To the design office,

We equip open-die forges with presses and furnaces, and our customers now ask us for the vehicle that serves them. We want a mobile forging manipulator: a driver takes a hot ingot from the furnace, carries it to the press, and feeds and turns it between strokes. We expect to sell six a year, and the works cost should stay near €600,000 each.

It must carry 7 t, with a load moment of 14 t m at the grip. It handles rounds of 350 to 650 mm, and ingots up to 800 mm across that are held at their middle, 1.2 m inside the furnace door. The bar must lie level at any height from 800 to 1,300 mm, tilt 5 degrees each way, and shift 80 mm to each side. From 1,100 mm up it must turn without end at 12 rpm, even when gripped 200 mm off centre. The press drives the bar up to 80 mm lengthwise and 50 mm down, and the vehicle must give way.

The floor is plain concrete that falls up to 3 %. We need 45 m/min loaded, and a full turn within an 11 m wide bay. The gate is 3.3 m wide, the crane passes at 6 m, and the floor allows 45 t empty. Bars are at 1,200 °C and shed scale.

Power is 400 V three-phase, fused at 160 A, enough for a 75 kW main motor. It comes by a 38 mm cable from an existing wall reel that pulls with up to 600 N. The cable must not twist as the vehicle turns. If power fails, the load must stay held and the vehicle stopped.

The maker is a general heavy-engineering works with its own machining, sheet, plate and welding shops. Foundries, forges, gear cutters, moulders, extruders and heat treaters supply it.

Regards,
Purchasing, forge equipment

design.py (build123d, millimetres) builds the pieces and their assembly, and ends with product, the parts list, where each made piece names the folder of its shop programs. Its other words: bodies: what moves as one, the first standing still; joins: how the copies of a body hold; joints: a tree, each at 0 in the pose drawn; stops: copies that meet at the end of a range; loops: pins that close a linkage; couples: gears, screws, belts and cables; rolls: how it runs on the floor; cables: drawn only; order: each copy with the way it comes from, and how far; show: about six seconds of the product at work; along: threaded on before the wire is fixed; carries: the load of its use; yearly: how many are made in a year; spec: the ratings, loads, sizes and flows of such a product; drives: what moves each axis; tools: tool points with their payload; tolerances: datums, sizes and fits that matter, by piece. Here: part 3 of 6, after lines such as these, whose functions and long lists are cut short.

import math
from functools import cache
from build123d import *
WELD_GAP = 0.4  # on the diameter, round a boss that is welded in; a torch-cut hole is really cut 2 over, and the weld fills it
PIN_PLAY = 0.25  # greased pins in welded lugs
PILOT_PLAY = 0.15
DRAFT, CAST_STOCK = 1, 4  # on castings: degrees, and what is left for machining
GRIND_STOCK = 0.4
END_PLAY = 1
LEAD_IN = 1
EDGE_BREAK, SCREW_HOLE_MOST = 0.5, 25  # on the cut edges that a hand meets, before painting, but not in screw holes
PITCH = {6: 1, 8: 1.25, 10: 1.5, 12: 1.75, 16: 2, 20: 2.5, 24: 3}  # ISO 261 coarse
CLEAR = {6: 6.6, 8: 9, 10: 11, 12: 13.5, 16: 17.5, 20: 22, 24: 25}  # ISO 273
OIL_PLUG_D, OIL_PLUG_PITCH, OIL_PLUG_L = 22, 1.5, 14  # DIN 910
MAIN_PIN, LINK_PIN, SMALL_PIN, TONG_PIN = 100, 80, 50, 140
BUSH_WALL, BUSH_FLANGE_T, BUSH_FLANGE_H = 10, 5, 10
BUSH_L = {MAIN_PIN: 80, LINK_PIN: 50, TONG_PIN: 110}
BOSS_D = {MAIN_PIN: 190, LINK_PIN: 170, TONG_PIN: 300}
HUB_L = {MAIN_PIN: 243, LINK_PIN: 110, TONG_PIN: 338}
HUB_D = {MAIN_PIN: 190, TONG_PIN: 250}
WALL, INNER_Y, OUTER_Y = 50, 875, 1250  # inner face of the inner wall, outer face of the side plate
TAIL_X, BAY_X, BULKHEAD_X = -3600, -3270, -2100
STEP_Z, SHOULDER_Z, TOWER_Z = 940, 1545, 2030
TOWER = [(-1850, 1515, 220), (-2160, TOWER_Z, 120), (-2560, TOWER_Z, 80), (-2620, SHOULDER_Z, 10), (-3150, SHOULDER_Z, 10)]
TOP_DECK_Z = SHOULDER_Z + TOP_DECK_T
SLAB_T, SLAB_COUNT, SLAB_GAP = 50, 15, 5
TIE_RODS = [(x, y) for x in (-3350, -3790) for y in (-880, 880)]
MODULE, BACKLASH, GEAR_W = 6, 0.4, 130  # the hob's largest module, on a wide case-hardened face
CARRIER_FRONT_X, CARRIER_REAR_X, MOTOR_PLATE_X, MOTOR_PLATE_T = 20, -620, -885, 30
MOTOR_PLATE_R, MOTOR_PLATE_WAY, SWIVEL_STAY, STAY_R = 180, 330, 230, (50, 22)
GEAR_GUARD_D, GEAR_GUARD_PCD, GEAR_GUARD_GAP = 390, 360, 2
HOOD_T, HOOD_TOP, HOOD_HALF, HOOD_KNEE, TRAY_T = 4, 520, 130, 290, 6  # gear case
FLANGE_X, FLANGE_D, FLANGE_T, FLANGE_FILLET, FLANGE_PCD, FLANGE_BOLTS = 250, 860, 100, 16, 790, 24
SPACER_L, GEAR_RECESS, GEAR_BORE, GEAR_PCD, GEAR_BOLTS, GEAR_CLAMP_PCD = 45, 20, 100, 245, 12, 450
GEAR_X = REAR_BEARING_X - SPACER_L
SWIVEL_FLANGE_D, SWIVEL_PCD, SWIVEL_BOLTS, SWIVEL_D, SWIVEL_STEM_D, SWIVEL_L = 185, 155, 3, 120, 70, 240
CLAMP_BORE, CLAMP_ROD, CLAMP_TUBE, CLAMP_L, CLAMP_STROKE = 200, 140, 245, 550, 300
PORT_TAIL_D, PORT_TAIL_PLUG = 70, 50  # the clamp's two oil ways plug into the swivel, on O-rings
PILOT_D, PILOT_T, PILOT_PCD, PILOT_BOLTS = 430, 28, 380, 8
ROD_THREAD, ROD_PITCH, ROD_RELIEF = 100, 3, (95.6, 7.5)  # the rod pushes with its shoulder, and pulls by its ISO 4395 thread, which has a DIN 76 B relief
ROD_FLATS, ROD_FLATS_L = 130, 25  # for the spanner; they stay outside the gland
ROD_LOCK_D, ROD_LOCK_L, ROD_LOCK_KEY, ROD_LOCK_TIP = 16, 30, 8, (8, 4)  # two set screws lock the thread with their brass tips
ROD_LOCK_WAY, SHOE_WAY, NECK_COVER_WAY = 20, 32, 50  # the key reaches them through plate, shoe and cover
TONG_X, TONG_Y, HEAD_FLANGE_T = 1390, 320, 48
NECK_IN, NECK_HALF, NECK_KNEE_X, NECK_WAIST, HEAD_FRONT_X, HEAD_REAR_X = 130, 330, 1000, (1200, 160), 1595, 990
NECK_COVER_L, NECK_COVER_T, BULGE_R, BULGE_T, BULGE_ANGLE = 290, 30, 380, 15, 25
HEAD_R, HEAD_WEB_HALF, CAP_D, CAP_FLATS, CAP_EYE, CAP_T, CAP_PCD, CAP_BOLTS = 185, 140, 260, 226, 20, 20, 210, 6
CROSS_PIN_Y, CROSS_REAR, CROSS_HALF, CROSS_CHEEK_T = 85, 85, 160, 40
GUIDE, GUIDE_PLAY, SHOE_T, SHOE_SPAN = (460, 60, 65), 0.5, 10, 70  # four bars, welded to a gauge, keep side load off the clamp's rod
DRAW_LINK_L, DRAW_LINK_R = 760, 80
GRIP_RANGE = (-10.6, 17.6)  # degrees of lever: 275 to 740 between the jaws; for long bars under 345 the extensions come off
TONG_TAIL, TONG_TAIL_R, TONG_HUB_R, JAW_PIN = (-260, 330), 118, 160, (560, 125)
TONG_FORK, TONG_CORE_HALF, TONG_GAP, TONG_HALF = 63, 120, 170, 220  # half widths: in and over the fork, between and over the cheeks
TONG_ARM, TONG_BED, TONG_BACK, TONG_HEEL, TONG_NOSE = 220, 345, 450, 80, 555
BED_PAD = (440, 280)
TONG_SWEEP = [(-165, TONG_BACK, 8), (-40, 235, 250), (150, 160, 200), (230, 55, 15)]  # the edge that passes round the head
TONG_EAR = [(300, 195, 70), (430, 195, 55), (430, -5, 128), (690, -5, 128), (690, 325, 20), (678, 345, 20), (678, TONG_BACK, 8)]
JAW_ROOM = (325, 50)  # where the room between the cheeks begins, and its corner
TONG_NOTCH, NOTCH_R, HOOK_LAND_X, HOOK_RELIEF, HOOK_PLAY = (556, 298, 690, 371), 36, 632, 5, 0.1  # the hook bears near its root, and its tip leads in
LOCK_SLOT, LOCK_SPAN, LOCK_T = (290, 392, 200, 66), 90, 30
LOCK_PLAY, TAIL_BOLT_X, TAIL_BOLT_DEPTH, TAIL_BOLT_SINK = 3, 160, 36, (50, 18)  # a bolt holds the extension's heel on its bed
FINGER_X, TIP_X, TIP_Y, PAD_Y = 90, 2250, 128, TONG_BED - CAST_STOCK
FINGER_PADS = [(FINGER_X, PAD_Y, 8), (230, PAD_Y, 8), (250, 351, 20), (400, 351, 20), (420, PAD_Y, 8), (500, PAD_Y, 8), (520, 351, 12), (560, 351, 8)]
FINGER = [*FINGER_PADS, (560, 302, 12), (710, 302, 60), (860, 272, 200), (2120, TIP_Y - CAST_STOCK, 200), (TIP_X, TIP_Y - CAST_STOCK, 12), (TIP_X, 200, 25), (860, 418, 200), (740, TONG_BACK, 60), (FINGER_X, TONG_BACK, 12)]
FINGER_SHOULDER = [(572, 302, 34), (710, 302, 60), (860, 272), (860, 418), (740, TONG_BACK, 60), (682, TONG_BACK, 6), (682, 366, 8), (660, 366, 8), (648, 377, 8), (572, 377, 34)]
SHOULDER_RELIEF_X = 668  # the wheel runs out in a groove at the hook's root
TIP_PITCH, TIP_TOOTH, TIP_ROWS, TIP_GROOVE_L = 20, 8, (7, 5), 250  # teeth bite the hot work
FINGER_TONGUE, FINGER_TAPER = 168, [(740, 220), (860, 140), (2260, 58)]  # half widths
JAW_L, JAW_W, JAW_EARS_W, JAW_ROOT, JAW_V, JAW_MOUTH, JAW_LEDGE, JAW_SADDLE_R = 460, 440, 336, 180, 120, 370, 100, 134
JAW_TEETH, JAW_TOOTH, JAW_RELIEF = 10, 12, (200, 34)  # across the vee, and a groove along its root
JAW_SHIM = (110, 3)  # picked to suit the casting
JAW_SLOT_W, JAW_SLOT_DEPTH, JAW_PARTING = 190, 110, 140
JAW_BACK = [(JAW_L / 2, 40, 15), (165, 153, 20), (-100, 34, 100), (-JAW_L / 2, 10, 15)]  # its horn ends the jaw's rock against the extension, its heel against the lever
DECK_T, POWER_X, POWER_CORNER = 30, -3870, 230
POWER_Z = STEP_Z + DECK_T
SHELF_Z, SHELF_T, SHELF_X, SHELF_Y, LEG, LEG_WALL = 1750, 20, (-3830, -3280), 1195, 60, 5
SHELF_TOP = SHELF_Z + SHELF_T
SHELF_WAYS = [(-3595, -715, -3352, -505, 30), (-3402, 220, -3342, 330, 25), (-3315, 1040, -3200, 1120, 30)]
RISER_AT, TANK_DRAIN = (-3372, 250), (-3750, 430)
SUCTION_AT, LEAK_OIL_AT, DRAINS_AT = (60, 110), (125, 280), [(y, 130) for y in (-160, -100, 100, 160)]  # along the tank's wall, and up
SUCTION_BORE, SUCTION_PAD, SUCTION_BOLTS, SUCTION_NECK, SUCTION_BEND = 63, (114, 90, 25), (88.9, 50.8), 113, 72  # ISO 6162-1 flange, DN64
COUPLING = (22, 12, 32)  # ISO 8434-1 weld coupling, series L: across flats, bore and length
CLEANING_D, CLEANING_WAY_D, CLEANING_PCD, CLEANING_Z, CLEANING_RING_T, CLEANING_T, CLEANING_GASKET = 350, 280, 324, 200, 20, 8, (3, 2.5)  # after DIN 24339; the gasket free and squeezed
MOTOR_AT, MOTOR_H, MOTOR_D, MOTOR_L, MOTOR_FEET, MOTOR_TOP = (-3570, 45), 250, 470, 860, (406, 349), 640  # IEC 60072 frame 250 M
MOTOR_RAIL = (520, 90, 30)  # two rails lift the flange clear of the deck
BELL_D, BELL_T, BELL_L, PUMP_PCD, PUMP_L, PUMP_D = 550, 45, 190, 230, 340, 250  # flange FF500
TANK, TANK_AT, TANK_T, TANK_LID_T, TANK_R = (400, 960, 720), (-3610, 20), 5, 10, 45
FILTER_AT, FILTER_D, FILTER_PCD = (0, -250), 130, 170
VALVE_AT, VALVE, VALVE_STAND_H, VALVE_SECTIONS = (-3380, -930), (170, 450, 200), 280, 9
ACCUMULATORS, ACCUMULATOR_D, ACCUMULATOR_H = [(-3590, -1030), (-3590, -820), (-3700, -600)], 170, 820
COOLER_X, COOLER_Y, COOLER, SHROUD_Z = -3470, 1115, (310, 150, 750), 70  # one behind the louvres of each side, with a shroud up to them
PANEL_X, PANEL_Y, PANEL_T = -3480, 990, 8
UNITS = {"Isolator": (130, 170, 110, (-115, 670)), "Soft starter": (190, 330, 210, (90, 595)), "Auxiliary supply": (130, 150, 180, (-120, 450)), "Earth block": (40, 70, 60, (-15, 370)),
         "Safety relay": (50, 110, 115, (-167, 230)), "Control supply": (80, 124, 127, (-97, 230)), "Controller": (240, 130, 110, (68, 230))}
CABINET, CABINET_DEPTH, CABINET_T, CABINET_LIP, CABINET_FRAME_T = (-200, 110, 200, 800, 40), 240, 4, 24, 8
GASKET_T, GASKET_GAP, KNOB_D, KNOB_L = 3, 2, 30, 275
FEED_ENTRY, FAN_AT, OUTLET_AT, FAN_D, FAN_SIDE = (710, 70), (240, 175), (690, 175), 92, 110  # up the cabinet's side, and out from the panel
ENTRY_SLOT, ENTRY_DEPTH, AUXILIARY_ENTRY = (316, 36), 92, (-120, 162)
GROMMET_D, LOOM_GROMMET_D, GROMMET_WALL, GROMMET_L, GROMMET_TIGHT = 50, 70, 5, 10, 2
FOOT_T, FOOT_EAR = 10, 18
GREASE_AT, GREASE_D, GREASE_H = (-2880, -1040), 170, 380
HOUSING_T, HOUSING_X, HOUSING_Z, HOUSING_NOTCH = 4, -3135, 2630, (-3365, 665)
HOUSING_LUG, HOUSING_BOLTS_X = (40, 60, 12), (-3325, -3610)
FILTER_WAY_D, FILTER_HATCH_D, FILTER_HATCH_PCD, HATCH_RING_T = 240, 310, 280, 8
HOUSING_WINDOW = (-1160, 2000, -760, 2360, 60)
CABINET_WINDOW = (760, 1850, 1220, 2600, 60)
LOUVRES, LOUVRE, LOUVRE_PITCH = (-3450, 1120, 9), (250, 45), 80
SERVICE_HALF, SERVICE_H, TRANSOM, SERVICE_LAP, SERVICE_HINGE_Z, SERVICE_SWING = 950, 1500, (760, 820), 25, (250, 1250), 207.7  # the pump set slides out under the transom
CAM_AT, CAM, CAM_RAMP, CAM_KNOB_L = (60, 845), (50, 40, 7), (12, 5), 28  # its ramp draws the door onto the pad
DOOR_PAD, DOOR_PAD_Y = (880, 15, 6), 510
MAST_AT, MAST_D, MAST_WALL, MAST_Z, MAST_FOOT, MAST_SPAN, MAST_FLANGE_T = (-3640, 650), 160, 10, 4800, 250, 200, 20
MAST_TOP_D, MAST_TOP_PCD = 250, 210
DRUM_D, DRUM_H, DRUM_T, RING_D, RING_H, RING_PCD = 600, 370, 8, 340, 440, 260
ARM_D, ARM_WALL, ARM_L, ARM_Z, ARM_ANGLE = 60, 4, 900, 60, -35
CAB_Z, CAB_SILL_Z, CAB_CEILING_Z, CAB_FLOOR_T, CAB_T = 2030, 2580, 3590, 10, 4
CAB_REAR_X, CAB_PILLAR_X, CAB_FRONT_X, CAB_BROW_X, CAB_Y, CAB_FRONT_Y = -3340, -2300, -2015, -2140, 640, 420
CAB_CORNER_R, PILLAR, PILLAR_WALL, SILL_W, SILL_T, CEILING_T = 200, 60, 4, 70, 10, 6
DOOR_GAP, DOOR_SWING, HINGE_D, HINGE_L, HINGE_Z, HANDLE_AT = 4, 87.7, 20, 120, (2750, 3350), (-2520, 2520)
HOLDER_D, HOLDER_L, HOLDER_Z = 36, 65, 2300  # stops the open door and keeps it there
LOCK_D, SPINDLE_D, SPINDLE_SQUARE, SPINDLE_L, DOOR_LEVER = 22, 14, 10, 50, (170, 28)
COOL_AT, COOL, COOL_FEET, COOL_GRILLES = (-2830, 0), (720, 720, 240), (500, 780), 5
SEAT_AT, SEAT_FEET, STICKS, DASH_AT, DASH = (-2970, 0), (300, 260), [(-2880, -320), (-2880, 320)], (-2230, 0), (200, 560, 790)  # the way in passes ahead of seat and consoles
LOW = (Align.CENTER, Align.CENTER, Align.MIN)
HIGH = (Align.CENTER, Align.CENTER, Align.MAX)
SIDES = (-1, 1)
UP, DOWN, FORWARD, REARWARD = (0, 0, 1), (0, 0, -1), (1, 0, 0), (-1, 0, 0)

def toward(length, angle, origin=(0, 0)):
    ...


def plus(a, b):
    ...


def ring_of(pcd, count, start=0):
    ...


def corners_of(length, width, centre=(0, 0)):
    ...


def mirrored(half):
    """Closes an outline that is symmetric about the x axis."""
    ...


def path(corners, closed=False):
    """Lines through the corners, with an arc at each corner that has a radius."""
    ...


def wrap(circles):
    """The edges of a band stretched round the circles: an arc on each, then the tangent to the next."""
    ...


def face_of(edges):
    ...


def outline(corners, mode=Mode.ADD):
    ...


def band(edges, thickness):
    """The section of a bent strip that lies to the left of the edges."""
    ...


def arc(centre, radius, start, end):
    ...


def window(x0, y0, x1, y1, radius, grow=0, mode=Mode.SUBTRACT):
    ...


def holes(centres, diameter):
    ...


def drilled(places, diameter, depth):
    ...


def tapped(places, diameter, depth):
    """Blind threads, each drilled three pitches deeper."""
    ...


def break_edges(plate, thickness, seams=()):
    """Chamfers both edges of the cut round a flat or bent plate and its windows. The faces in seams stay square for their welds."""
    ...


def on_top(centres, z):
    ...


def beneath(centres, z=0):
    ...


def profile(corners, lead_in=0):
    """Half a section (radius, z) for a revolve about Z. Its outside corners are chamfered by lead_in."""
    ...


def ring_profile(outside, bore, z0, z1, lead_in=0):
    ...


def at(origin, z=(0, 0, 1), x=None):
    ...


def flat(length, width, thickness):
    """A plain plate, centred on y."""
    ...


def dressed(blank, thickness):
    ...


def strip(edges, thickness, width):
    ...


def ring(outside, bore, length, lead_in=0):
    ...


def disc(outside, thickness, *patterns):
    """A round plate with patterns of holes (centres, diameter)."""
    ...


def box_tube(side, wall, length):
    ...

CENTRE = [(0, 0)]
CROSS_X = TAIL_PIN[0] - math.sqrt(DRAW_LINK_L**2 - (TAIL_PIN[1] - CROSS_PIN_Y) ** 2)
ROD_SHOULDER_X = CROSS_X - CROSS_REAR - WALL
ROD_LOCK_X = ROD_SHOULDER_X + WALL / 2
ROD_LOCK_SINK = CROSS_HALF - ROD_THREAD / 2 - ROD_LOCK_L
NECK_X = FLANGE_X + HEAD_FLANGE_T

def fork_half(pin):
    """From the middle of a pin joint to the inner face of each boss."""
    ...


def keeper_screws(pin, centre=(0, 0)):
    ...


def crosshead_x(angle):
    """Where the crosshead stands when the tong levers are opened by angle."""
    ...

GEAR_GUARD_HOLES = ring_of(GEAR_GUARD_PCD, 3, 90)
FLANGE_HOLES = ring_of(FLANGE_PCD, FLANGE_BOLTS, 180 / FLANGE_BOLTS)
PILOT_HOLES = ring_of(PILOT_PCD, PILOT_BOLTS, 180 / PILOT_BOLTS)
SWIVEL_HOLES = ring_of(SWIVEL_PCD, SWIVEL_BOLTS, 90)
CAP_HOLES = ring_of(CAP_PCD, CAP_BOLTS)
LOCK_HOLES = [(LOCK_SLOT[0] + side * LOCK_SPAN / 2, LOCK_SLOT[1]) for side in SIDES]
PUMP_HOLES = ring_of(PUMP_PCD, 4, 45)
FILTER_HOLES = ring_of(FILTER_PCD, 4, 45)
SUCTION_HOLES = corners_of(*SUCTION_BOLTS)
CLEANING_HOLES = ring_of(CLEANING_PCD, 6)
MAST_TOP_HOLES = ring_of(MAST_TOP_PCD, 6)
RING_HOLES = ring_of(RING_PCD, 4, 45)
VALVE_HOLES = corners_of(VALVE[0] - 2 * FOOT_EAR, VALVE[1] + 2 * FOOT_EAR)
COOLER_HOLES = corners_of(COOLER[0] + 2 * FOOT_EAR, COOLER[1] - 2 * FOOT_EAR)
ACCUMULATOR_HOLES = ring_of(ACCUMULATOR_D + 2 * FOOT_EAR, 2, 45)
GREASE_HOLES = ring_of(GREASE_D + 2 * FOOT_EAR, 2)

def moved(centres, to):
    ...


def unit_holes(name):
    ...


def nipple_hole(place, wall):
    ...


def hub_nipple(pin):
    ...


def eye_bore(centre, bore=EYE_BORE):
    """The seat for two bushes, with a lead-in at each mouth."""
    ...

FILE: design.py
def swivel_stem(play=0):
    r = SWIVEL_STEM_D / 2 + play
    return [(r, 110 - play), (r + 12, 110 - play), (r + 12, 150 + play), (r, 150 + play), (r, SWIVEL_L - 30 + play), (0, SWIVEL_L - 30 + play)]


SWIVEL_SEAT = GEAR_X - GEAR_W - MOTOR_PLATE_X


def make_swivel_rotor():
    spigot, socket = (GEAR_BORE - PILOT_PLAY) / 2, PORT_TAIL_D / 2
    with BuildPart() as rotor:
        revolve(profile([(0, -5), (socket, -5), (socket, -PORT_TAIL_PLUG - 10), (spigot, -PORT_TAIL_PLUG - 10), (spigot, 0), (SWIVEL_FLANGE_D / 2, 0), (SWIVEL_FLANGE_D / 2, 20), (SWIVEL_STEM_D / 2, 20), *swivel_stem()], 2), Axis.Z)
        drilled(on_top(SWIVEL_HOLES, 20), CLEAR[12], 20)
    return rotor.part


def torque_stay(grow=0):
    return face_of(wrap([(0, 0, STAY_R[0] + grow), (0, -SWIVEL_STAY, STAY_R[1] + grow)]))

def make_gear_guard():
    with BuildPart() as plate:
        with BuildSketch():
            Circle(GEAR_GUARD_D / 2)
            holes(CENTRE, SWIVEL_D + 2 * GEAR_GUARD_GAP)
            add(torque_stay(GEAR_GUARD_GAP), mode=Mode.SUBTRACT)
            holes(GEAR_GUARD_HOLES, CLEAR[8])
        extrude(amount=HOOD_T)
    return plate.part


def make_swivel_housing():
    with BuildPart() as housing:
        with BuildSketch(Plane.XY.offset(SWIVEL_SEAT)):
            add(torque_stay())
            holes([(0, -SWIVEL_STAY)], CLEAR[16])
            holes(CENTRE, SWIVEL_STEM_D + 0.2)
        extrude(amount=15)
        revolve(profile([(0, SWIVEL_L + 50), (40, SWIVEL_L + 50), (40, SWIVEL_L), (SWIVEL_D / 2, SWIVEL_L), (SWIVEL_D / 2, SWIVEL_SEAT + 15), (SWIVEL_STEM_D / 2 + 0.1, SWIVEL_SEAT + 15), *swivel_stem(0.1)]), Axis.Z)
    return housing.part


CLAMP_BOTTOM, CLAMP_PISTON = FLANGE_X - CLAMP_L + 45, 100
CLAMP_OUT = CROSS_X - crosshead_x(GRIP_RANGE[1]) + 4  # how far the rod stands out of its closed position


def make_clamp_barrel():
    gland, front, base = CLAMP_BOTTOM + CLAMP_PISTON + CLAMP_STROKE, FLANGE_X + PILOT_T, FLANGE_X - CLAMP_L
    pilot, rod, tail, plug = (PILOT_D - PIN_PLAY) / 2, CLAMP_ROD / 2 + 0.1, (PORT_TAIL_D - PILOT_PLAY) / 2, GEAR_X - GEAR_W + 10
    with BuildPart() as barrel:
        revolve(profile([(0, plug), (tail, plug), (tail, base), (CLAMP_TUBE / 2, base), (CLAMP_TUBE / 2, FLANGE_X), (pilot, FLANGE_X), (pilot, front), (rod, front), (rod, gland), (CLAMP_BORE / 2, gland), (CLAMP_BORE / 2, CLAMP_BOTTOM), (0, CLAMP_BOTTOM)], LEAD_IN), Axis.Z)
        drilled(on_top(PILOT_HOLES, front), CLEAR[16], PILOT_T)
        drilled(on_top(PILOT_HOLES, front), 38, 11)
    return barrel.part


def make_clamp_rod():
    back, start, tip, neck = CLAMP_BOTTOM + CLAMP_OUT, ROD_SHOULDER_X + ROD_RELIEF[1], ROD_SHOULDER_X + WALL, ROD_RELIEF[0] / 2
    with BuildPart() as rod:
        revolve(profile([(0, back), (CLAMP_BORE / 2 - 0.1, back), (CLAMP_BORE / 2 - 0.1, back + CLAMP_PISTON), (CLAMP_ROD / 2, back + CLAMP_PISTON), (CLAMP_ROD / 2, ROD_SHOULDER_X),
                         (neck, ROD_SHOULDER_X), (neck, start), (ROD_THREAD / 2, start), (ROD_THREAD / 2, tip), (0, tip)], LEAD_IN), Axis.Z)
        with Locations(*[(side * (ROD_FLATS + CLAMP_ROD) / 2, 0, ROD_SHOULDER_X) for side in SIDES]):
            Box(CLAMP_ROD, CLAMP_ROD, ROD_FLATS_L, align=HIGH, mode=Mode.SUBTRACT)
    return rod.part


def make_rod_set_screw():
    """Its tip stands on z = 0."""
    with BuildPart() as screw:
        revolve(ring_profile(ROD_LOCK_D, 0, ROD_LOCK_TIP[1], ROD_LOCK_L, LEAD_IN), Axis.Z)
        Cylinder(ROD_LOCK_TIP[0] / 2, ROD_LOCK_TIP[1], align=LOW)
        with BuildSketch(Plane.XY.offset(ROD_LOCK_L)):
            RegularPolygon(ROD_LOCK_KEY / 2, 6, major_radius=False)
        extrude(amount=-ROD_LOCK_KEY, mode=Mode.SUBTRACT)
    return screw.part


# ======== Tong head
def make_head_flange():
    return dressed(disc(FLANGE_D, HEAD_FLANGE_T, (CENTRE, PILOT_D), (FLANGE_HOLES, CLEAR[24])), HEAD_FLANGE_T)


def make_neck_plate():
    with BuildPart() as plate:
        with BuildSketch():
            outline(mirrored([(NECK_X, -NECK_HALF), (NECK_KNEE_X, -NECK_HALF, 40), (NECK_WAIST[0], -NECK_WAIST[1], 80), (HEAD_FRONT_X, -NECK_WAIST[1])]))
        extrude(amount=WALL)
        break_edges(plate, WALL)
    return plate.part


def make_neck_cover():
    with BuildPart() as plate:
        add(flat(NECK_COVER_L, 2 * NECK_IN, NECK_COVER_T))
        drilled(beneath([(ROD_LOCK_X - NECK_X, 0)]), NECK_COVER_WAY, NECK_COVER_T)
        break_edges(plate, NECK_COVER_T)
    return plate.part


def neck_shell_path():
    centre = (0, -(BULGE_R - BULGE_T) * math.cos(math.radians(BULGE_ANGLE)))
    return [arc(centre, BULGE_R, 90 - BULGE_ANGLE, 90 + BULGE_ANGLE)]


def make_neck_shell():
    return strip(neck_shell_path(), BULGE_T, HEAD_REAR_X - NECK_X)


def make_head_web():
    return flat(2 * HEAD_WEB_HALF, 2 * NECK_IN, WALL)


def make_head_cheek():
    with BuildPart() as plate:
        with BuildSketch():
            add(face_of(wrap(mirrored([(HEAD_REAR_X + 10, -NECK_HALF, 10), (TONG_X, -TONG_Y, HEAD_R), (HEAD_FRONT_X - 10, 40 - TONG_Y, 10)]))))
            holes([(TONG_X, side * TONG_Y) for side in SIDES], BOSS_D[TONG_PIN] + WELD_GAP)
        extrude(amount=WALL)
        break_edges(plate, WALL)
    return plate.part


def make_pin_cap():
    with BuildPart() as plate:
        with BuildSketch():
            Circle(CAP_D / 2)
            Rectangle(CAP_D + 2, CAP_FLATS, mode=Mode.INTERSECT)
            holes(CENTRE, CAP_EYE)
            holes(CAP_HOLES, CLEAR[12])
        extrude(amount=CAP_T)
        break_edges(plate, CAP_T)
    return plate.part


def make_crosshead_plate():
    locks = [at((side * CROSS_HALF, 0, WALL / 2), (side, 0, 0)) for side in SIDES]
    with BuildPart() as plate:
        with BuildSketch():
            Rectangle(2 * CROSS_HALF, 2 * (fork_half(LINK_PIN) + CROSS_CHEEK_T))
            holes(CENTRE, ROD_THREAD)
        extrude(amount=WALL)
        chamfer(plate.edges().filter_by(GeomType.CIRCLE).sort_by(Axis.Z)[0], LEAD_IN)
        drilled(locks, ROD_LOCK_D, CROSS_HALF)
        drilled(locks, ROD_LOCK_WAY, ROD_LOCK_SINK)
        with Locations(*[lock * Pos(0, 0, -ROD_LOCK_SINK) for lock in locks]):  # the drill's point leads each set screw in
            Cone(0, ROD_LOCK_WAY / 2, 0.3 * ROD_LOCK_WAY, align=HIGH, mode=Mode.SUBTRACT)
        tapped([at((side * CROSS_HALF, z, WALL / 2), (side, 0, 0)) for side in SIDES for _, z in SHOE_HOLES], 12, 25)
    return plate.part


SHOE_HOLES = [(-CROSS_REAR - WALL / 2, side * SHOE_SPAN / 2) for side in SIDES]


def make_guide_shoe():
    inner, outer = fork_half(LINK_PIN), fork_half(LINK_PIN) + CROSS_CHEEK_T
    with BuildPart() as shoe:
        with BuildSketch():
            outline(mirrored([(-CROSS_REAR - WALL, -outer, 4), (0, -outer, 8), (0, -inner, 4), (-CROSS_REAR, -inner, 4)]))
            holes(SHOE_HOLES, CLEAR[12])
            holes([(ROD_LOCK_X - CROSS_X, 0)], SHOE_WAY)
        extrude(amount=SHOE_T)
    return shoe.part


def make_guide_bar():
    return flat(*GUIDE)


def make_crosshead_cheek():
    with BuildPart() as plate:
        with BuildSketch():
            outline(mirrored([(-CROSS_REAR, -CROSS_HALF), (DRAW_LINK_R, -CROSS_HALF, DRAW_LINK_R)]))
            holes([(0, side * CROSS_PIN_Y) for side in SIDES], MAIN_PIN)
            holes([(-y, x + side * CROSS_PIN_Y) for side in SIDES for x, y in keeper_screws(MAIN_PIN)], 12)
        extrude(amount=CROSS_CHEEK_T)
    return plate.part


DRAW_BORE = MAIN_PIN + 2 * BUSH_WALL


def make_draw_link():
    with BuildPart() as link:
        with BuildSketch():
            SlotCenterPoint((DRAW_LINK_L / 2, 0), (DRAW_LINK_L, 0), 2 * DRAW_LINK_R)
        extrude(amount=HUB_L[LINK_PIN])
        break_edges(link, HUB_L[LINK_PIN])
        add([eye_bore((x, 0), DRAW_BORE) for x in (0, DRAW_LINK_L)], mode=Mode.SUBTRACT)
    return link.part


TONG_SEAT, TONG_SEAT_L = TONG_PIN + 2 * BUSH_WALL, BUSH_L[TONG_PIN] + BUSH_FLANGE_T
TAIL_KEEPER_HOLES = [(TONG_TAIL[0] - y, TONG_TAIL[1] + x) for x, y in keeper_screws(MAIN_PIN)]
TAIL_BOLT = at((TAIL_BOLT_X, TONG_BED, 0), (0, 1, 0))


def tong_outside():
    """The lever without its hollows, parted at z = 0 and drafted both ways."""
    core = wrap([(0, 0, TONG_HUB_R), (380, 130, -85), (TONG_NOSE - 30, 235, 20), (TONG_NOSE - 20, TONG_BED, 10), (-40, TONG_BED + 150, -150), (*TONG_TAIL, TONG_TAIL_R), (-290, 90, -100)])
    with BuildPart() as solid:
        for face, half in ((face_of(core), TONG_CORE_HALF), (face_of(path([*TONG_SWEEP, *TONG_EAR], closed=True)), TONG_HALF)):
            extrude(face, half, taper=DRAFT)
        with BuildSketch():
            Circle(HUB_D[TONG_PIN] / 2)
        extrude(amount=HUB_L[TONG_PIN] / 2 + CAST_STOCK, taper=DRAFT)
        with BuildSketch(Plane.XY.offset(TONG_GAP)):
            with Locations(LOCK_SLOT[:2]):
                SlotOverall(*LOCK_SLOT[2:])
        extrude(amount=TONG_HALF, taper=-2 * DRAFT, mode=Mode.SUBTRACT)
        mirror(about=Plane.XY)
    return solid.part


def tong_casting():
    """Cores leave the fork, the room between the cheeks and the hub's bore."""
    far, floor, (room_x, room_r) = 2 * TONG_BACK, TONG_BED - CAST_STOCK, JAW_ROOM
    with BuildPart() as casting:
        add(tong_outside())
        with BuildSketch():
            outline([(TONG_HEEL, far), (TONG_HEEL, floor, 6), (TONG_NOSE, floor, 10), (TONG_NOSE, TONG_ARM, 10), (room_x, TONG_ARM, room_r), (room_x, -far), (far, -far), (far, far)])
        extrude(amount=TONG_GAP, both=True, mode=Mode.SUBTRACT)
        with BuildSketch():
            outline([(TONG_HEEL - 30, far), (-far, far), (-far, -far), (far, -far), (far, TONG_ARM), (TONG_HEEL - 30, TONG_ARM, 60)])
            holes(CENTRE, HUB_D[TONG_PIN])
        extrude(amount=TONG_FORK, both=True, mode=Mode.SUBTRACT)
        with Locations(((TONG_HEEL + TONG_NOSE) / 2, floor, 0)):
            Box(BED_PAD[0], 2 * (CAST_STOCK + GRIND_STOCK), BED_PAD[1])
        Cylinder(TONG_SEAT / 2 - CAST_STOCK, 2 * TONG_HALF, mode=Mode.SUBTRACT)
    return casting.part


def hook_notch():
    x0, y0, x1, y1 = TONG_NOTCH
    return [(x1 + 30, y0), (x1 + 30, y1 + HOOK_RELIEF), (x1 - 10, y1 + HOOK_RELIEF), (HOOK_LAND_X, y1), (x0, y1, NOTCH_R), (x0, y0, NOTCH_R)]


def make_tong_lever():
    end, seat = HUB_L[TONG_PIN] / 2, TONG_SEAT / 2
    with BuildPart() as lever:
        add(tong_casting())
        for way in SIDES:
            revolve(profile([(r, way * z) for r, z in ((0, end - TONG_SEAT_L), (seat, end - TONG_SEAT_L), (seat, end - LEAD_IN), (seat + LEAD_IN, end), (HUB_D[TONG_PIN] / 2, end), (HUB_D[TONG_PIN] / 2, TONG_HALF), (0, TONG_HALF))]), Axis.Z, mode=Mode.SUBTRACT)
        with BuildSketch():
            outline(hook_notch())
        extrude(amount=TONG_HALF, both=True, mode=Mode.SUBTRACT)
        with Locations(((TONG_HEEL + TONG_NOSE) / 2, TONG_BED + CAST_STOCK, 0)):
            Box(BED_PAD[0], 2 * CAST_STOCK, BED_PAD[1], mode=Mode.SUBTRACT)
        drilled(on_top([TONG_TAIL], TONG_CORE_HALF), MAIN_PIN, 2 * TONG_CORE_HALF)
        drilled(on_top([JAW_PIN], TONG_HALF), LINK_PIN, 2 * TONG_HALF)
        for centres, half in ((TAIL_KEEPER_HOLES, TONG_CORE_HALF), (keeper_screws(LINK_PIN, JAW_PIN), TONG_HALF)):
            drilled([*on_top(centres, half), *beneath(centres, -half)], 12, 28)
            drilled(on_top(centres, half), 12 - PITCH[12], 2 * half)
        tapped([TAIL_BOLT], 20, TAIL_BOLT_DEPTH)
        nipple_hole(hub_nipple(TONG_PIN), HUB_D[TONG_PIN] / 2 - seat + CAST_STOCK)
    return lever.part


def extension_outside():
    """The extension without its cored faces, parted at z = 0 and drafted both ways."""
    far = [(FINGER_TAPER[-1][0], 2 * TONG_HALF), (FINGER_TAPER[0][0], 2 * TONG_HALF)]
    with BuildPart() as casting:
        for corners, half in ((FINGER, FINGER_TONGUE), (FINGER_SHOULDER, TONG_HALF)):
            with BuildSketch():
                outline(corners)
            extrude(amount=half, taper=DRAFT)
        with BuildSketch(Plane.XZ):
            outline([*FINGER_TAPER, *far])
        extrude(amount=-2 * TONG_BACK, mode=Mode.SUBTRACT)
        mirror(about=Plane.XY)
    return casting.part


TAIL_BOLT_HEAD = TAIL_BOLT * Pos(0, 0, TONG_BACK - TONG_BED - TAIL_BOLT_SINK[1])
SHOULDER_Y = TONG_NOTCH[3] - HOOK_PLAY
TIP_CROSS_GROOVES = [TIP_X - (k + 1) * TIP_PITCH for k in range(TIP_ROWS[0])]
TIP_LONG_GROOVES = [(k - (TIP_ROWS[1] - 1) / 2) * TIP_PITCH for k in range(TIP_ROWS[1])]


def tip_groove(place):
    """A square vee, in a sketch whose y is the lever's."""
    return [(place, TIP_Y + TIP_TOOTH), (place - TIP_TOOTH - 0.5, TIP_Y - 0.5), (place + TIP_TOOTH + 0.5, TIP_Y - 0.5)]


def extension_body(stock):
    """Cores form the teeth, the pocket for the bolt's head, and the pads and hooks, which keep stock."""
    with BuildPart() as casting:
        add(extension_outside())
        with BuildSketch():
            window(0, TONG_ARM, FINGER_PADS[-2][0], TONG_BED - stock, 1, mode=Mode.ADD)
            window(TIP_X - TIP_GROOVE_L, 0, TIP_X + TIP_PITCH, TIP_Y, 1, mode=Mode.ADD)
            for x in TIP_CROSS_GROOVES:
                outline(tip_groove(x))
        extrude(amount=TONG_HALF, both=True, mode=Mode.SUBTRACT)
        with BuildSketch(Plane((TIP_X, 0, 0), x_dir=(0, 0, 1), z_dir=(-1, 0, 0))):
            for z in TIP_LONG_GROOVES:
                outline(tip_groove(z))
        extrude(amount=TIP_GROOVE_L, mode=Mode.SUBTRACT)
        with BuildSketch(Plane.XY.offset(FINGER_TONGUE), Plane.XY.offset(-TONG_HALF)):
            window(TONG_NOSE, SHOULDER_Y + stock, SHOULDER_RELIEF_X, TONG_BACK, 1, mode=Mode.ADD)
        extrude(amount=TONG_HALF - FINGER_TONGUE, mode=Mode.SUBTRACT)
        drilled([TAIL_BOLT_HEAD * Pos(0, 0, TAIL_BOLT_SINK[1])], *TAIL_BOLT_SINK)
    return casting.part


def make_tong_extension():
    with BuildPart() as finger:
        add(extension_body(0))
        tapped([*on_top(LOCK_HOLES, FINGER_TONGUE), *beneath(LOCK_HOLES, -FINGER_TONGUE)], 16, 35)
        drilled([TAIL_BOLT_HEAD], CLEAR[20], TONG_BACK - TONG_BED)
    return finger.part


def make_lock_key():
    with BuildPart() as key:
        with BuildSketch():
            with Locations(LOCK_SLOT[:2]):
                SlotOverall(LOCK_SLOT[2] - LOCK_PLAY, LOCK_SLOT[3] - LOCK_PLAY)
            holes(LOCK_HOLES, CLEAR[16])
        extrude(amount=LOCK_T)
    return key.part


JAW_LIP = JAW_ROOT + JAW_MOUTH / 2 / math.tan(math.radians(JAW_V / 2))


def jaw_casting():
    """Its pin lies along Z, and its vee opens toward -Y. It is drafted both ways from a parting under the slot between its ears."""
    half, pitch = JAW_L / 2, JAW_L / JAW_TEETH
    teeth = [(k * pitch / 2 - half, JAW_TOOTH * (1 - k % 2) - JAW_ROOT, 5) for k in range(1, 2 * JAW_TEETH)]
    with BuildPart() as casting:
        with BuildSketch(Plane.XZ.offset(JAW_PARTING)):
            Rectangle(JAW_L, JAW_W)
        extrude(amount=JAW_L, both=True, taper=DRAFT)
        with BuildSketch():
            outline([(-half, -JAW_LIP), (half, -JAW_LIP), *JAW_BACK])
        extrude(amount=JAW_W, both=True, mode=Mode.INTERSECT)
        with BuildSketch(mode=Mode.PRIVATE) as saddle:  # the lever's ears stand beside the jaw's own
            window(-JAW_L, -JAW_LEDGE, JAW_L, JAW_L, 1, mode=Mode.ADD)
            Circle(JAW_SADDLE_R)
        ears = Plane((0, -JAW_PARTING, JAW_EARS_W / 2), x_dir=(1, 0, 0), z_dir=(0, *toward(1, 90 - DRAFT)))
        extrude(ears * Pos(0, JAW_PARTING) * saddle.sketch, JAW_W, dir=(0, 0, 1), mode=Mode.SUBTRACT)
        vee = face_of(path([(-half, -JAW_L), (half, -JAW_L), (half, JAW_TOOTH - JAW_ROOT), *teeth[::-1], (-half, JAW_TOOTH - JAW_ROOT)], closed=True))
        extrude(vee, JAW_W, dir=(0, *toward(1, 180 - JAW_V / 2)), mode=Mode.SUBTRACT)
        split(bisect_by=Plane.XY)
        mirror(about=Plane.XY)
        with BuildSketch(Plane.YZ):
            with Locations((-JAW_RELIEF[0], 0)):
                Circle(JAW_RELIEF[1])
            outline(mirrored([(-JAW_SLOT_DEPTH, -JAW_SLOT_W / 2, 30), toward(JAW_L, -2 * DRAFT, (-JAW_SLOT_DEPTH, -JAW_SLOT_W / 2))]))
        extrude(amount=JAW_L, both=True, mode=Mode.SUBTRACT)
    return casting.part


def make_jaw_shim():
    return disc(*JAW_SHIM, (CENTRE, LINK_PIN + PIN_PLAY))


def make_jaw():
    with BuildPart() as jaw:
        add(jaw_casting())
        Cylinder(LINK_PIN / 2, JAW_W, mode=Mode.SUBTRACT)
    return jaw.part


# ======== Power unit
POWER_PLAN = [(POWER_X, POWER_CORNER - OUTER_Y), (POWER_X + POWER_CORNER, -OUTER_Y)]
MOTOR_HOLES = corners_of(*MOTOR_FEET)
MAST_WAY_D = 130


def make_power_deck():
    with BuildPart() as plate:
        with BuildSketch():
            outline(mirrored([*POWER_PLAN, (BAY_X - SLAB_GAP, -OUTER_Y)]))
            holes(TIE_RODS, CLEAR[24])
            holes(corners_of(MAST_SPAN, MAST_SPAN, MAST_AT), 20)
            holes([hole for side in SIDES for hole in moved(COOLER_HOLES, (COOLER_X, side * COOLER_Y))], 10)
        extrude(amount=DECK_T)
        break_edges(plate, DECK_T)
    return plate.part


def make_motor_rail():
    with BuildPart() as rail:
        with BuildSketch():
            Rectangle(*MOTOR_RAIL[:2])
            holes(ring_of(MOTOR_FEET[0], 2), 20)
        extrude(amount=MOTOR_RAIL[2])
    return rail.part


def make_shelf_leg():
    return box_tube(LEG, LEG_WALL, SHELF_Z - POWER_Z)


def make_shelf():
    with BuildPart() as plate:
        with BuildSketch():
            outline(mirrored([(SHELF_X[0], POWER_CORNER - SHELF_Y, 20), (SHELF_X[0] + POWER_CORNER, -SHELF_Y, 20), (SHELF_X[1], -SHELF_Y, 20)]))
            for opening in SHELF_WAYS:
                window(*opening)
            holes([TANK_DRAIN], OIL_PLUG_D)
            window(SHELF_X[0] - MAST_D, MAST_AT[1] - MAST_D / 2 - 5, MAST_AT[0] + MAST_D / 2 + 5, MAST_AT[1] + MAST_D / 2 + 5, MAST_D / 2)
            holes([hole for centre in ACCUMULATORS for hole in moved(ACCUMULATOR_HOLES, centre)], 10)
        extrude(amount=SHELF_T)
    return plate.part


def tank_path():
    x, y = TANK[0] / 2, TANK[1] / 2
    return path([(x, 0.5), (x, y, TANK_R), (-x, y, TANK_R), (-x, -y, TANK_R), (x, -y, TANK_R), (x, -0.5)])


SUCTION_PORT, LEAK_OIL_PORT = (at((x, -TANK[1] / 2, z), (0, -1, 0)) for x, z in (SUCTION_AT, LEAK_OIL_AT))
DRAIN_PORTS = [at((TANK[0] / 2, y, z), FORWARD) for y, z in DRAINS_AT]
CLEANING_PORT = at((-TANK[0] / 2, 0, CLEANING_Z), REARWARD)


def suction_flange(screw, thickness):
    with BuildPart() as plate:
        with BuildSketch():
            RectangleRounded(*SUCTION_PAD[:2], 12)
            holes(CENTRE, SUCTION_BORE)
            holes(SUCTION_HOLES, screw)
        extrude(amount=thickness)
    return plate.part


def make_suction_pad():
    return suction_flange(12, SUCTION_PAD[2])


SUCTION_ELBOW = Pos(0, -SUCTION_BEND, SUCTION_NECK + SUCTION_BEND)


def make_suction_valve():
    """A butterfly valve between its flange and the elbow that the hose is swaged to; its passage is left out"""
    with BuildPart() as valve:
        add(suction_flange(CLEAR[12], 2 * FOOT_T))
        revolve(profile([(0, 0), (38, 0), (38, SUCTION_NECK - 35), (48, SUCTION_NECK - 35), (48, SUCTION_NECK), (0, SUCTION_NECK)]), Axis.Z)
        with BuildSketch(Plane.XY.offset(SUCTION_NECK)):
            Circle(38)
        revolve(axis=Axis((0, -SUCTION_BEND, SUCTION_NECK), (1, 0, 0)), revolution_arc=90)
        with Locations((0, 60, SUCTION_NECK - 18)):
            Box(30, 40, 30)
        with Locations((0, 84, SUCTION_NECK + 20)):
            Box(22, 8, 130)
    return valve.part


def make_weld_coupling():
    flats, bore, length = COUPLING
    with BuildPart() as coupling:
        with BuildSketch(Plane.XY.offset(length / 2)):
            RegularPolygon(flats / 2 + 2.5, 6, major_radius=False)
        extrude(amount=length / 2)
        Cylinder(flats / 2, length, align=LOW)
        Cylinder(bore / 2, length / 2, align=LOW, mode=Mode.SUBTRACT)
    return coupling.part


def make_drain_valve():
    with BuildPart() as valve:
        revolve(profile([(0, -OIL_PLUG_L), (OIL_PLUG_D / 2, -OIL_PLUG_L), (OIL_PLUG_D / 2, 0), (16, 0), (16, 50), (10, 50), (10, 85), (0, 85)]), Axis.Z)
        with Locations((0, 18, 30)):
            Box(60, 8, 14)
    return valve.part


def cleaning_rim(screw, thickness):
    return disc(CLEANING_D, thickness, (CENTRE, CLEANING_WAY_D), (CLEANING_HOLES, screw))


def make_cleaning_ring():
    return cleaning_rim(10, CLEANING_RING_T)


def make_cleaning_gasket():
    return cleaning_rim(CLEAR[10], CLEANING_GASKET[0])


def make_cleaning_cover():
    return disc(CLEANING_D, CLEANING_T, (CLEANING_HOLES, CLEAR[10]))


def make_tank_shell():
    with BuildPart() as shell:
        extrude(band(tank_path(), TANK_T), TANK[2])
        drilled([SUCTION_PORT], SUCTION_BORE, TANK_T)
        drilled([LEAK_OIL_PORT, *DRAIN_PORTS], COUPLING[1], TANK_T)
        drilled([CLEANING_PORT], CLEANING_WAY_D, TANK_T)
    return shell.part


def make_tank_lid():
    with BuildPart() as plate:
        with BuildSketch():
            RectangleRounded(TANK[0] + 20, TANK[1] + 20, TANK_R + 10)
            holes([FILTER_AT], FILTER_D + 2)
            holes(moved(FILTER_HOLES, FILTER_AT), 10)
        extrude(amount=TANK_LID_T)
    return plate.part


def make_return_filter():
    with BuildPart() as unit:
        revolve(profile([(0, -450), (FILTER_D / 2, -450), (FILTER_D / 2, 0), (FILTER_PCD / 2 + 15, 0), (FILTER_PCD / 2 + 15, FOOT_T), (FILTER_D / 2, FOOT_T), (FILTER_D / 2, 110), (0, 110)], 3), Axis.Z)
        drilled(on_top(FILTER_HOLES, FOOT_T), CLEAR[10], FOOT_T)
    return unit.part


BELL_END = -MOTOR_L / 2 - BELL_L


def make_pump_motor():
    """Foot-mounted, with its bell housing and coupling toward -Y."""
    axis = Plane((0, 0, MOTOR_H), x_dir=(1, 0, 0), z_dir=(0, 1, 0))
    with BuildPart() as motor:
        with BuildSketch(axis.offset(-MOTOR_L / 2)):
            Circle(MOTOR_D / 2 - 25)
            with PolarLocations(MOTOR_D / 2 - 20, 24):
                Rectangle(40, 8)
        extrude(amount=MOTOR_L - 200)
        with Locations(Location(axis.offset(MOTOR_L / 2 - 200))):
            Cylinder(MOTOR_D / 2, 200, align=LOW)
        with Locations(Location(axis.offset(BELL_END))):
            Cone(PUMP_PCD / 2 + 25, MOTOR_D / 2 - 25, BELL_L - BELL_T, align=LOW)
        with Locations(Location(axis.offset(-MOTOR_L / 2))):
            Cylinder(BELL_D / 2, BELL_T, align=HIGH)
        with Locations(*[(0, side * MOTOR_FEET[1] / 2) for side in SIDES]):
            Box(MOTOR_FEET[0] + 70, 80, 30, align=LOW)
            Box(MOTOR_FEET[0] - 130, 80, 100, align=LOW)
        with Locations((0, -100, MOTOR_TOP)):
            Box(220, 240, 200, align=HIGH)
        drilled(on_top(MOTOR_HOLES, 30), 24, 30)
        drilled([at((x, BELL_END, MOTOR_H + z), (0, -1, 0)) for x, z in PUMP_HOLES], 16, 35)
    return motor.part


def make_pump():
    with BuildPart() as pump:
        Cylinder(PUMP_PCD / 2 + 22, 25, align=LOW)
        with BuildSketch():
            RectangleRounded(PUMP_PCD * 0.55, PUMP_D, 35)
        extrude(amount=PUMP_L)
        with Locations((0, 0, 130)):
            Cylinder(PUMP_D / 2 - 20, 150, align=LOW)
        drilled(on_top(PUMP_HOLES, 25), CLEAR[16], 25)
    return pump.part


def footed(body, feet, screw, pad=None):
    """A bought unit on the foot plate that it is screwed down by."""
    xs, ys = zip(*feet)
    length, width = pad or (max(xs) - min(xs) + 2 * FOOT_EAR, max(ys) - min(ys) + 2 * FOOT_EAR)
    with BuildPart() as unit:
        Box(length, width, FOOT_T, align=LOW)
        drilled(on_top(feet, FOOT_T), CLEAR[screw], FOOT_T)
        add(body)
    return unit.part


def make_valve_stand():
    with BuildPart() as plate:
        with BuildSketch():
            RectangleRounded(VALVE[0] + 20, VALVE[1] + 5 * FOOT_EAR, 10)
            holes(VALVE_HOLES, 10)
        extrude(amount=SHELF_T)
    return plate.part


def make_valve_post():
    return box_tube(LEG, LEG_WALL, VALVE_STAND_H - SHELF_T)


VALVE_PITCH = VALVE[1] / VALVE_SECTIONS
VALVE_ROWS = [(k + 0.5) * VALVE_PITCH - VALVE[1] / 2 for k in range(VALVE_SECTIONS)]


def make_valve_block():
    with BuildPart() as block:
        Box(*VALVE, align=LOW)
        with Locations(*[(0, y, VALVE[2]) for y in VALVE_ROWS]):  # a solenoid on each section
            Cylinder(VALVE_PITCH / 2 - 5, 90, align=LOW)
    return footed(block.part, VALVE_HOLES, 10)


def make_accumulator():
    r = ACCUMULATOR_D / 2
    with BuildPart() as bottle:
        with BuildSketch(Plane.XZ):
            outline([(0, 0), (35, 0), (35, 90), (r, 90, 45), (r, ACCUMULATOR_H - 50, 65), (16, ACCUMULATOR_H - 50), (16, ACCUMULATOR_H), (0, ACCUMULATOR_H)])
        revolve(axis=Axis.Z)
    return footed(bottle.part, ACCUMULATOR_HOLES, 10)


def make_oil_cooler():
    """It blows toward -Y."""
    width, depth, height = COOLER
    reach = OUTER_Y - HOUSING_T - 2 - COOLER_Y
    with BuildPart() as cooler:
        Box(*COOLER, align=LOW)
        with BuildSketch(Plane.XZ):
            window(-width / 2, SHROUD_Z, width / 2, height, 20, mode=Mode.ADD)
        extrude(amount=reach)
        with BuildSketch(Plane.XZ.offset(depth / 2)):
            window(-width / 2, SHROUD_Z, width / 2, height, 20, grow=-10, mode=Mode.ADD)
        extrude(amount=reach, mode=Mode.SUBTRACT)
    return footed(cooler.part, COOLER_HOLES, 10)


def make_grease_pump():
    with BuildPart() as pump:
        revolve(profile([(0, 0), (GREASE_D / 2 - 10, 0), (GREASE_D / 2 - 10, 140), (GREASE_D / 2, 140), (GREASE_D / 2, GREASE_H), (0, GREASE_H)], 6), Axis.Z)
    return footed(pump.part, GREASE_HOLES, 10)

def make_electric_panel():
    with BuildPart() as plate:
        with BuildSketch():
            Rectangle(CABINET[2] - CABINET[0] + 2 * CABINET_T, CABINET[3] + CABINET_T, align=(Align.CENTER, Align.MIN))
            holes([hole for name, unit in UNITS.items() for hole in moved(unit_holes(name), unit[3])], 6)
        extrude(amount=PANEL_T)
    return plate.part


def cabinet_path():
    u0, v0, u1, v1, r = CABINET
    return path([(-0.5, v1), (u0, v1, r), (u0, v0, r), (u1, v0, r), (u1, v1, r), (0.5, v1)])


FEED_WAY, FAN_WAY = (at((CABINET[0], *centre), (-1, 0, 0), (0, 0, 1)) for centre in (FEED_ENTRY, FAN_AT))
OUTLET_WAY = at((CABINET[2], *OUTLET_AT), (1, 0, 0), (0, 0, 1))
FAN_HOLES = [(FAN_SIDE / 2 - 10, side * (FAN_SIDE / 2 - 10)) for side in SIDES]
ENTRY_WAY = at((0, CABINET[1], ENTRY_DEPTH), (0, -1, 0))
MOTOR_WAY = at((UNITS["Soft starter"][3][0], CABINET[1], UNITS["Soft starter"][2] - 20), (0, -1, 0))
AUXILIARY_WAY = at((AUXILIARY_ENTRY[0], CABINET[1], AUXILIARY_ENTRY[1]), (0, -1, 0))
LID_HOLES = [(u, v) for u in (CABINET[0] - CABINET_LIP / 2, CABINET[2] + CABINET_LIP / 2) for v in (CABINET[1] + CABINET[4], (CABINET[1] + CABINET[3]) / 2, CABINET[3] - CABINET[4])]


def make_cabinet_shell():
    with BuildPart() as shell:
        extrude(band(cabinet_path(), CABINET_T), CABINET_DEPTH)
        drilled([FEED_WAY, MOTOR_WAY], GROMMET_D, CABINET_T)
        drilled([AUXILIARY_WAY], LOOM_GROMMET_D, CABINET_T)
        drilled([FAN_WAY, OUTLET_WAY], FAN_D, CABINET_T)
        drilled([way * Pos(hole) for way in (FAN_WAY, OUTLET_WAY) for hole in FAN_HOLES], CLEAR[6], CABINET_T)
        with BuildSketch(Plane(ENTRY_WAY)):
            SlotOverall(*ENTRY_SLOT)
        extrude(amount=-CABINET_T, mode=Mode.SUBTRACT)
    return shell.part


def cabinet_rim(screw, thickness):
    with BuildPart() as rim:
        with BuildSketch():
            window(*CABINET, grow=CABINET_LIP, mode=Mode.ADD)
            window(*CABINET, grow=-CABINET_T)
            holes(LID_HOLES, screw)
        extrude(amount=thickness)
    return rim.part


def make_cabinet_frame():
    return cabinet_rim(6, CABINET_FRAME_T)


def make_cabinet_gasket():
    return cabinet_rim(CLEAR[6], GASKET_T)


def make_cabinet_lid():
    with BuildPart() as plate:
        with BuildSketch():
            window(*CABINET, grow=CABINET_LIP, mode=Mode.ADD)
            holes(LID_HOLES, CLEAR[6])
            holes([UNITS["Isolator"][3]], KNOB_D + 2 * END_PLAY)
        extrude(amount=CABINET_T)
    return plate.part


def grommet(length, width):
    """It is pushed into a hole or slot of this size, up to its collar."""
    shape = lambda grow, mode=Mode.ADD: SlotOverall(length + grow, width + grow, mode=mode) if length > width else Circle((width + grow) / 2, mode=mode)
    with BuildPart() as rubber:
        for grow, height in ((GROMMET_TIGHT, -GROMMET_L), (2 * GROMMET_WALL, 3)):
            with BuildSketch():
                shape(grow)
                shape(-2 * GROMMET_WALL, Mode.SUBTRACT)
            extrude(amount=height)
    return rubber.part


def make_feed_grommet():
    return grommet(GROMMET_D, GROMMET_D)


def make_loom_grommet():
    return grommet(LOOM_GROMMET_D, LOOM_GROMMET_D)


def make_entry_grommet():
    return grommet(*ENTRY_SLOT)


def cabinet_vent(depth):
    with BuildPart() as vent:
        Box(FAN_SIDE, FAN_SIDE, depth, align=LOW)
        Cylinder((FAN_D - END_PLAY) / 2, 2 * CABINET_T, align=HIGH)
        drilled(beneath(FAN_HOLES), 6, 15)
        with GridLocations(12, 0, 6, 1):
            Box(6, FAN_D / 2, 3 * depth, mode=Mode.SUBTRACT)
    return vent.part


def make_cabinet_fan():
    return cabinet_vent(40)


def make_cabinet_vent():
    return cabinet_vent(20)


def electrical_unit(name):
    width, height, depth, _ = UNITS[name]
    with BuildPart() as case:
        Box(width, height - 12, depth, align=LOW)
        with Locations(*[(0, side * (height / 2 - 6), depth) for side in SIDES]):  # the steps that carry the terminals
            Box(width, 40, 40, align=HIGH, mode=Mode.SUBTRACT)
    return footed(case.part, unit_holes(name), 6)


def make_isolator():
    with BuildPart() as switch:
        add(electrical_unit("Isolator"))
        Cylinder(KNOB_D / 2, KNOB_L, align=LOW)  # worked from outside the lid
    return switch.part


def make_soft_starter():
    return electrical_unit("Soft starter")


def make_auxiliary_supply():
    return electrical_unit("Auxiliary supply")


def make_control_supply():
    return electrical_unit("Control supply")


def make_earth_block():
    return electrical_unit("Earth block")


def make_safety_relay():
    return electrical_unit("Safety relay")


def make_controller():
    return electrical_unit("Controller")


HOUSING_H = HOUSING_Z - HOUSING_T - POWER_Z
HOUSING_BEND_R = 3 * HOUSING_T


def housing_path(side):
    (x0, y0), (x1, y1) = POWER_PLAN
    return path([(HOUSING_X, -side * y1), (x1, -side * y1, HOUSING_BEND_R), (x0, -side * y0)][::side])


def housing_blank(side):
    """One side with its rear corner; z runs up from the deck."""
    edge = TOWER[-1][0] - 10
    with BuildPart() as panel:
        extrude(band(housing_path(side), HOUSING_T), HOUSING_H)
        with BuildSketch(Plane.XZ):
            outline([(BAY_X - SLAB_GAP, 0), (0, 0), (0, SHOULDER_Z - POWER_Z + 10), (edge, SHOULDER_Z - POWER_Z + 10, 4)])
            with Locations(*[(LOUVRES[0], LOUVRES[1] - POWER_Z + k * LOUVRE_PITCH) for k in range(LOUVRES[2])]):
                SlotOverall(*LOUVRE)
            with Locations(*[(x, HOUSING_LUG[1] / 2) for x in HOUSING_BOLTS_X]):
                Circle(CLEAR[10] / 2)
        extrude(amount=2 * OUTER_Y, both=True, mode=Mode.SUBTRACT)
    return panel.part


def make_housing_right_side():
    return dressed(housing_blank(-1), HOUSING_T)


def make_housing_left_side():
    return dressed(housing_blank(1), HOUSING_T)


HOUSING_BACK_Y = OUTER_Y - POWER_CORNER - (HOUSING_T - EDGE_BREAK) * math.sqrt(0.5)
HOUSING_BACK_T = 8


def make_housing_back():
    with BuildPart() as panel:
        with BuildSketch():
            Rectangle(2 * HOUSING_BACK_Y, HOUSING_H, align=(Align.CENTER, Align.MIN))
            window(-SERVICE_HALF, -SERVICE_H, SERVICE_HALF, TRANSOM[0], 20)
            window(-SERVICE_HALF, TRANSOM[1], SERVICE_HALF, SERVICE_H, 20)
        extrude(amount=HOUSING_BACK_T)
        break_edges(panel, HOUSING_BACK_T)
    return panel.part


def make_service_door():
    with BuildPart() as panel:
        with BuildSketch():
            window(HINGE_D / 4, FOOT_T, SERVICE_HALF + SERVICE_LAP, SERVICE_H + SERVICE_LAP, 10, mode=Mode.ADD)
            holes([CAM_AT], LOCK_D)
            with Locations((SERVICE_HALF / 2, 350)):
                with GridLocations(LOUVRE[0] + 50, LOUVRE_PITCH, 3, 5):
                    SlotOverall(*LOUVRE, mode=Mode.SUBTRACT)
        extrude(amount=HOUSING_T)
        break_edges(panel, HOUSING_T)
    return panel.part


def make_door_pad():
    with BuildPart() as foam:
        Box(*DOOR_PAD, align=LOW)
    return foam.part


CAM_Z = -DOOR_GAP - HOUSING_BACK_T  # from the door's inner face to the transom's


def make_cam_lock():
    with BuildPart() as barrel:
        revolve(profile([(SPINDLE_D / 2 + 0.1, CAM_Z), (15, CAM_Z), (15, 0), (LOCK_D / 2, 0), (LOCK_D / 2, 2 * HOUSING_T), (SPINDLE_D / 2 + 0.1, 2 * HOUSING_T)]), Axis.Z)
    return barrel.part


def make_cam():
    """With its spindle and knob."""
    reach, width, thickness = CAM
    with BuildPart() as cam:
        with BuildSketch(Plane.XY.offset(CAM_Z)):
            SlotCenterPoint((0, width / 4 - reach / 2), (0, 0), width)
        extrude(amount=-thickness)
        face = cam.faces().sort_by(Axis.Z)[-1]
        chamfer(face.edges(), *CAM_RAMP, reference=face)
        revolve(profile([(0, CAM_Z), (SPINDLE_D / 2, CAM_Z), (SPINDLE_D / 2, 2 * HOUSING_T), (LOCK_D / 2 - 0.5, 2 * HOUSING_T), (LOCK_D / 2 - 0.5, CAM_KNOB_L), (0, CAM_KNOB_L)]), Axis.Z)
        with Locations(*[(side * LOCK_D / 2, 0, CAM_KNOB_L) for side in SIDES]):
            Box(LOCK_D - 8, LOCK_D, CAM_KNOB_L / 2, align=HIGH, mode=Mode.SUBTRACT)
    return cam.part


def housing_front(side, opening):
    y0, y1, z0, z1 = side * HOUSING_NOTCH[1], side * (OUTER_Y - HOUSING_T), TOP_DECK_Z + 10, HOUSING_Z - HOUSING_T
    with BuildPart() as panel:
        with BuildSketch():
            outline([(y0, z0), (y1, z0), (y1, z1), (y0, z1)])
            window(*opening)
        extrude(amount=HOUSING_T)
        break_edges(panel, HOUSING_T)
    return panel.part


def make_housing_right_front():
    return housing_front(-1, HOUSING_WINDOW)


def make_housing_left_front():
    return housing_front(1, CABINET_WINDOW)


FILTER_PLACE, FILTER_HATCH_HOLES = plus(TANK_AT, FILTER_AT), ring_of(FILTER_HATCH_PCD, 4, 45)


def make_filter_hatch():
    return dressed(disc(FILTER_HATCH_D, HOUSING_T, (FILTER_HATCH_HOLES, CLEAR[6])), HOUSING_T)


def make_hatch_ring():
    return disc(FILTER_HATCH_D, HATCH_RING_T, (CENTRE, FILTER_WAY_D), (FILTER_HATCH_HOLES, 6))


def make_housing_roof():
    with BuildPart() as panel:
        with BuildSketch():
            outline(mirrored([*POWER_PLAN, (HOUSING_X, -OUTER_Y), (HOUSING_X, -HOUSING_NOTCH[1]), (HOUSING_NOTCH[0], -HOUSING_NOTCH[1], 15)]))
            holes([MAST_AT], MAST_TOP_D + 10)
            holes([FILTER_PLACE], FILTER_WAY_D)
            holes(moved(FILTER_HATCH_HOLES, FILTER_PLACE), CLEAR[6])
        extrude(amount=HOUSING_T)
        break_edges(panel, HOUSING_T)
    return panel.part


def make_housing_lug():
    with BuildPart() as lug:
        with BuildSketch():
            Rectangle(*HOUSING_LUG[:2])
            holes(CENTRE, 10)
        extrude(amount=HOUSING_LUG[2])
    return lug.part


def make_door_holder():
    with BuildPart() as holder:
        revolve(profile([(0, -HOUSING_LUG[2]), (5, -HOUSING_LUG[2]), (5, 0), (HOLDER_D / 3, 0), (HOLDER_D / 3, HOLDER_L - 20), (HOLDER_D / 2, HOLDER_L - 20), (HOLDER_D / 2, HOLDER_L), (0, HOLDER_L)]), Axis.Z)
    return holder.part


MAST_L = MAST_Z - POWER_Z - 2 * MAST_FLANGE_T
MAST_OUTLET = at((MAST_D / 2, 0, SHELF_TOP + FEED_ENTRY[0] - POWER_Z - MAST_FLANGE_T), (1, 0, 0))


def make_mast():
    with BuildPart() as tube:
        revolve(ring_profile(MAST_D, MAST_D - 2 * MAST_WALL, 0, MAST_L), Axis.Z)
        drilled([MAST_OUTLET], GROMMET_D, MAST_D / 2)
    return tube.part


def make_mast_foot():
    with BuildPart() as plate:
        with BuildSketch():
            RectangleRounded(MAST_FOOT, MAST_FOOT, 20)
            holes(corners_of(MAST_SPAN, MAST_SPAN), CLEAR[20])
            holes(CENTRE, GROMMET_D)
        extrude(amount=MAST_FLANGE_T)
    return plate.part


def make_mast_head():
    return disc(MAST_TOP_D, MAST_FLANGE_T, (CENTRE, MAST_WAY_D), (MAST_TOP_HOLES, CLEAR[12]))


def ring_stack(play=0):
    return [(60 + play, 60), (60 + play, 120 - play), (100 + play, 120 - play), (100 + play, RING_H - 60 + play), (0, RING_H - 60 + play)]


def make_slip_ring_stator():
    with BuildPart() as stator:
        revolve(profile([(0, 0), (MAST_TOP_D / 2, 0), (MAST_TOP_D / 2, 25), (60, 25), *ring_stack()]), Axis.Z)
        drilled(on_top(MAST_TOP_HOLES, 25), 12, 25)
    return stator.part


def make_slip_ring_rotor():
    with BuildPart() as rotor:
        revolve(profile([(0, RING_H), (RING_D / 2, RING_H), (RING_D / 2, 60), *ring_stack(0.2)]), Axis.Z)
        drilled(on_top(RING_HOLES, RING_H), 10, 25)
    return rotor.part


def make_drum_shell():
    return ring(DRUM_D, DRUM_D - 2 * DRUM_T, DRUM_H, EDGE_BREAK)


def make_drum_lid():
    return dressed(disc(DRUM_D, DRUM_T, (RING_HOLES, CLEAR[10])), DRUM_T)


def make_cable_arm():
    return ring(ARM_D, ARM_D - 2 * ARM_WALL, ARM_L)


def make_cable_grip():
    with BuildPart() as grip:
        revolve(profile([(0, 110), (24, 110), (ARM_D / 2 + 8, 40), (ARM_D / 2 + 8, -50), (ARM_D / 2, -50), (ARM_D / 2, 0), (0, 0)]), Axis.Z)
    return grip.part


# ======== Cab
CAB_BASE_Z = CAB_Z + CAB_FLOOR_T
SCREEN_Z = CAB_SILL_Z + SILL_T
CAB_H = CAB_CEILING_Z - CAB_BASE_Z
COOL_HOLES = corners_of(*COOL_FEET)
SEAT_HOLES = corners_of(*SEAT_FEET)
ROOF_WAY = (-3230, 480)


def cab_nose(front, inset=0):
    """The plan of the cab's front, from the right pillar to the left one."""
    return mirrored([(CAB_PILLAR_X, inset - CAB_Y), (front - inset, inset / 2 - CAB_FRONT_Y, CAB_CORNER_R - inset)])
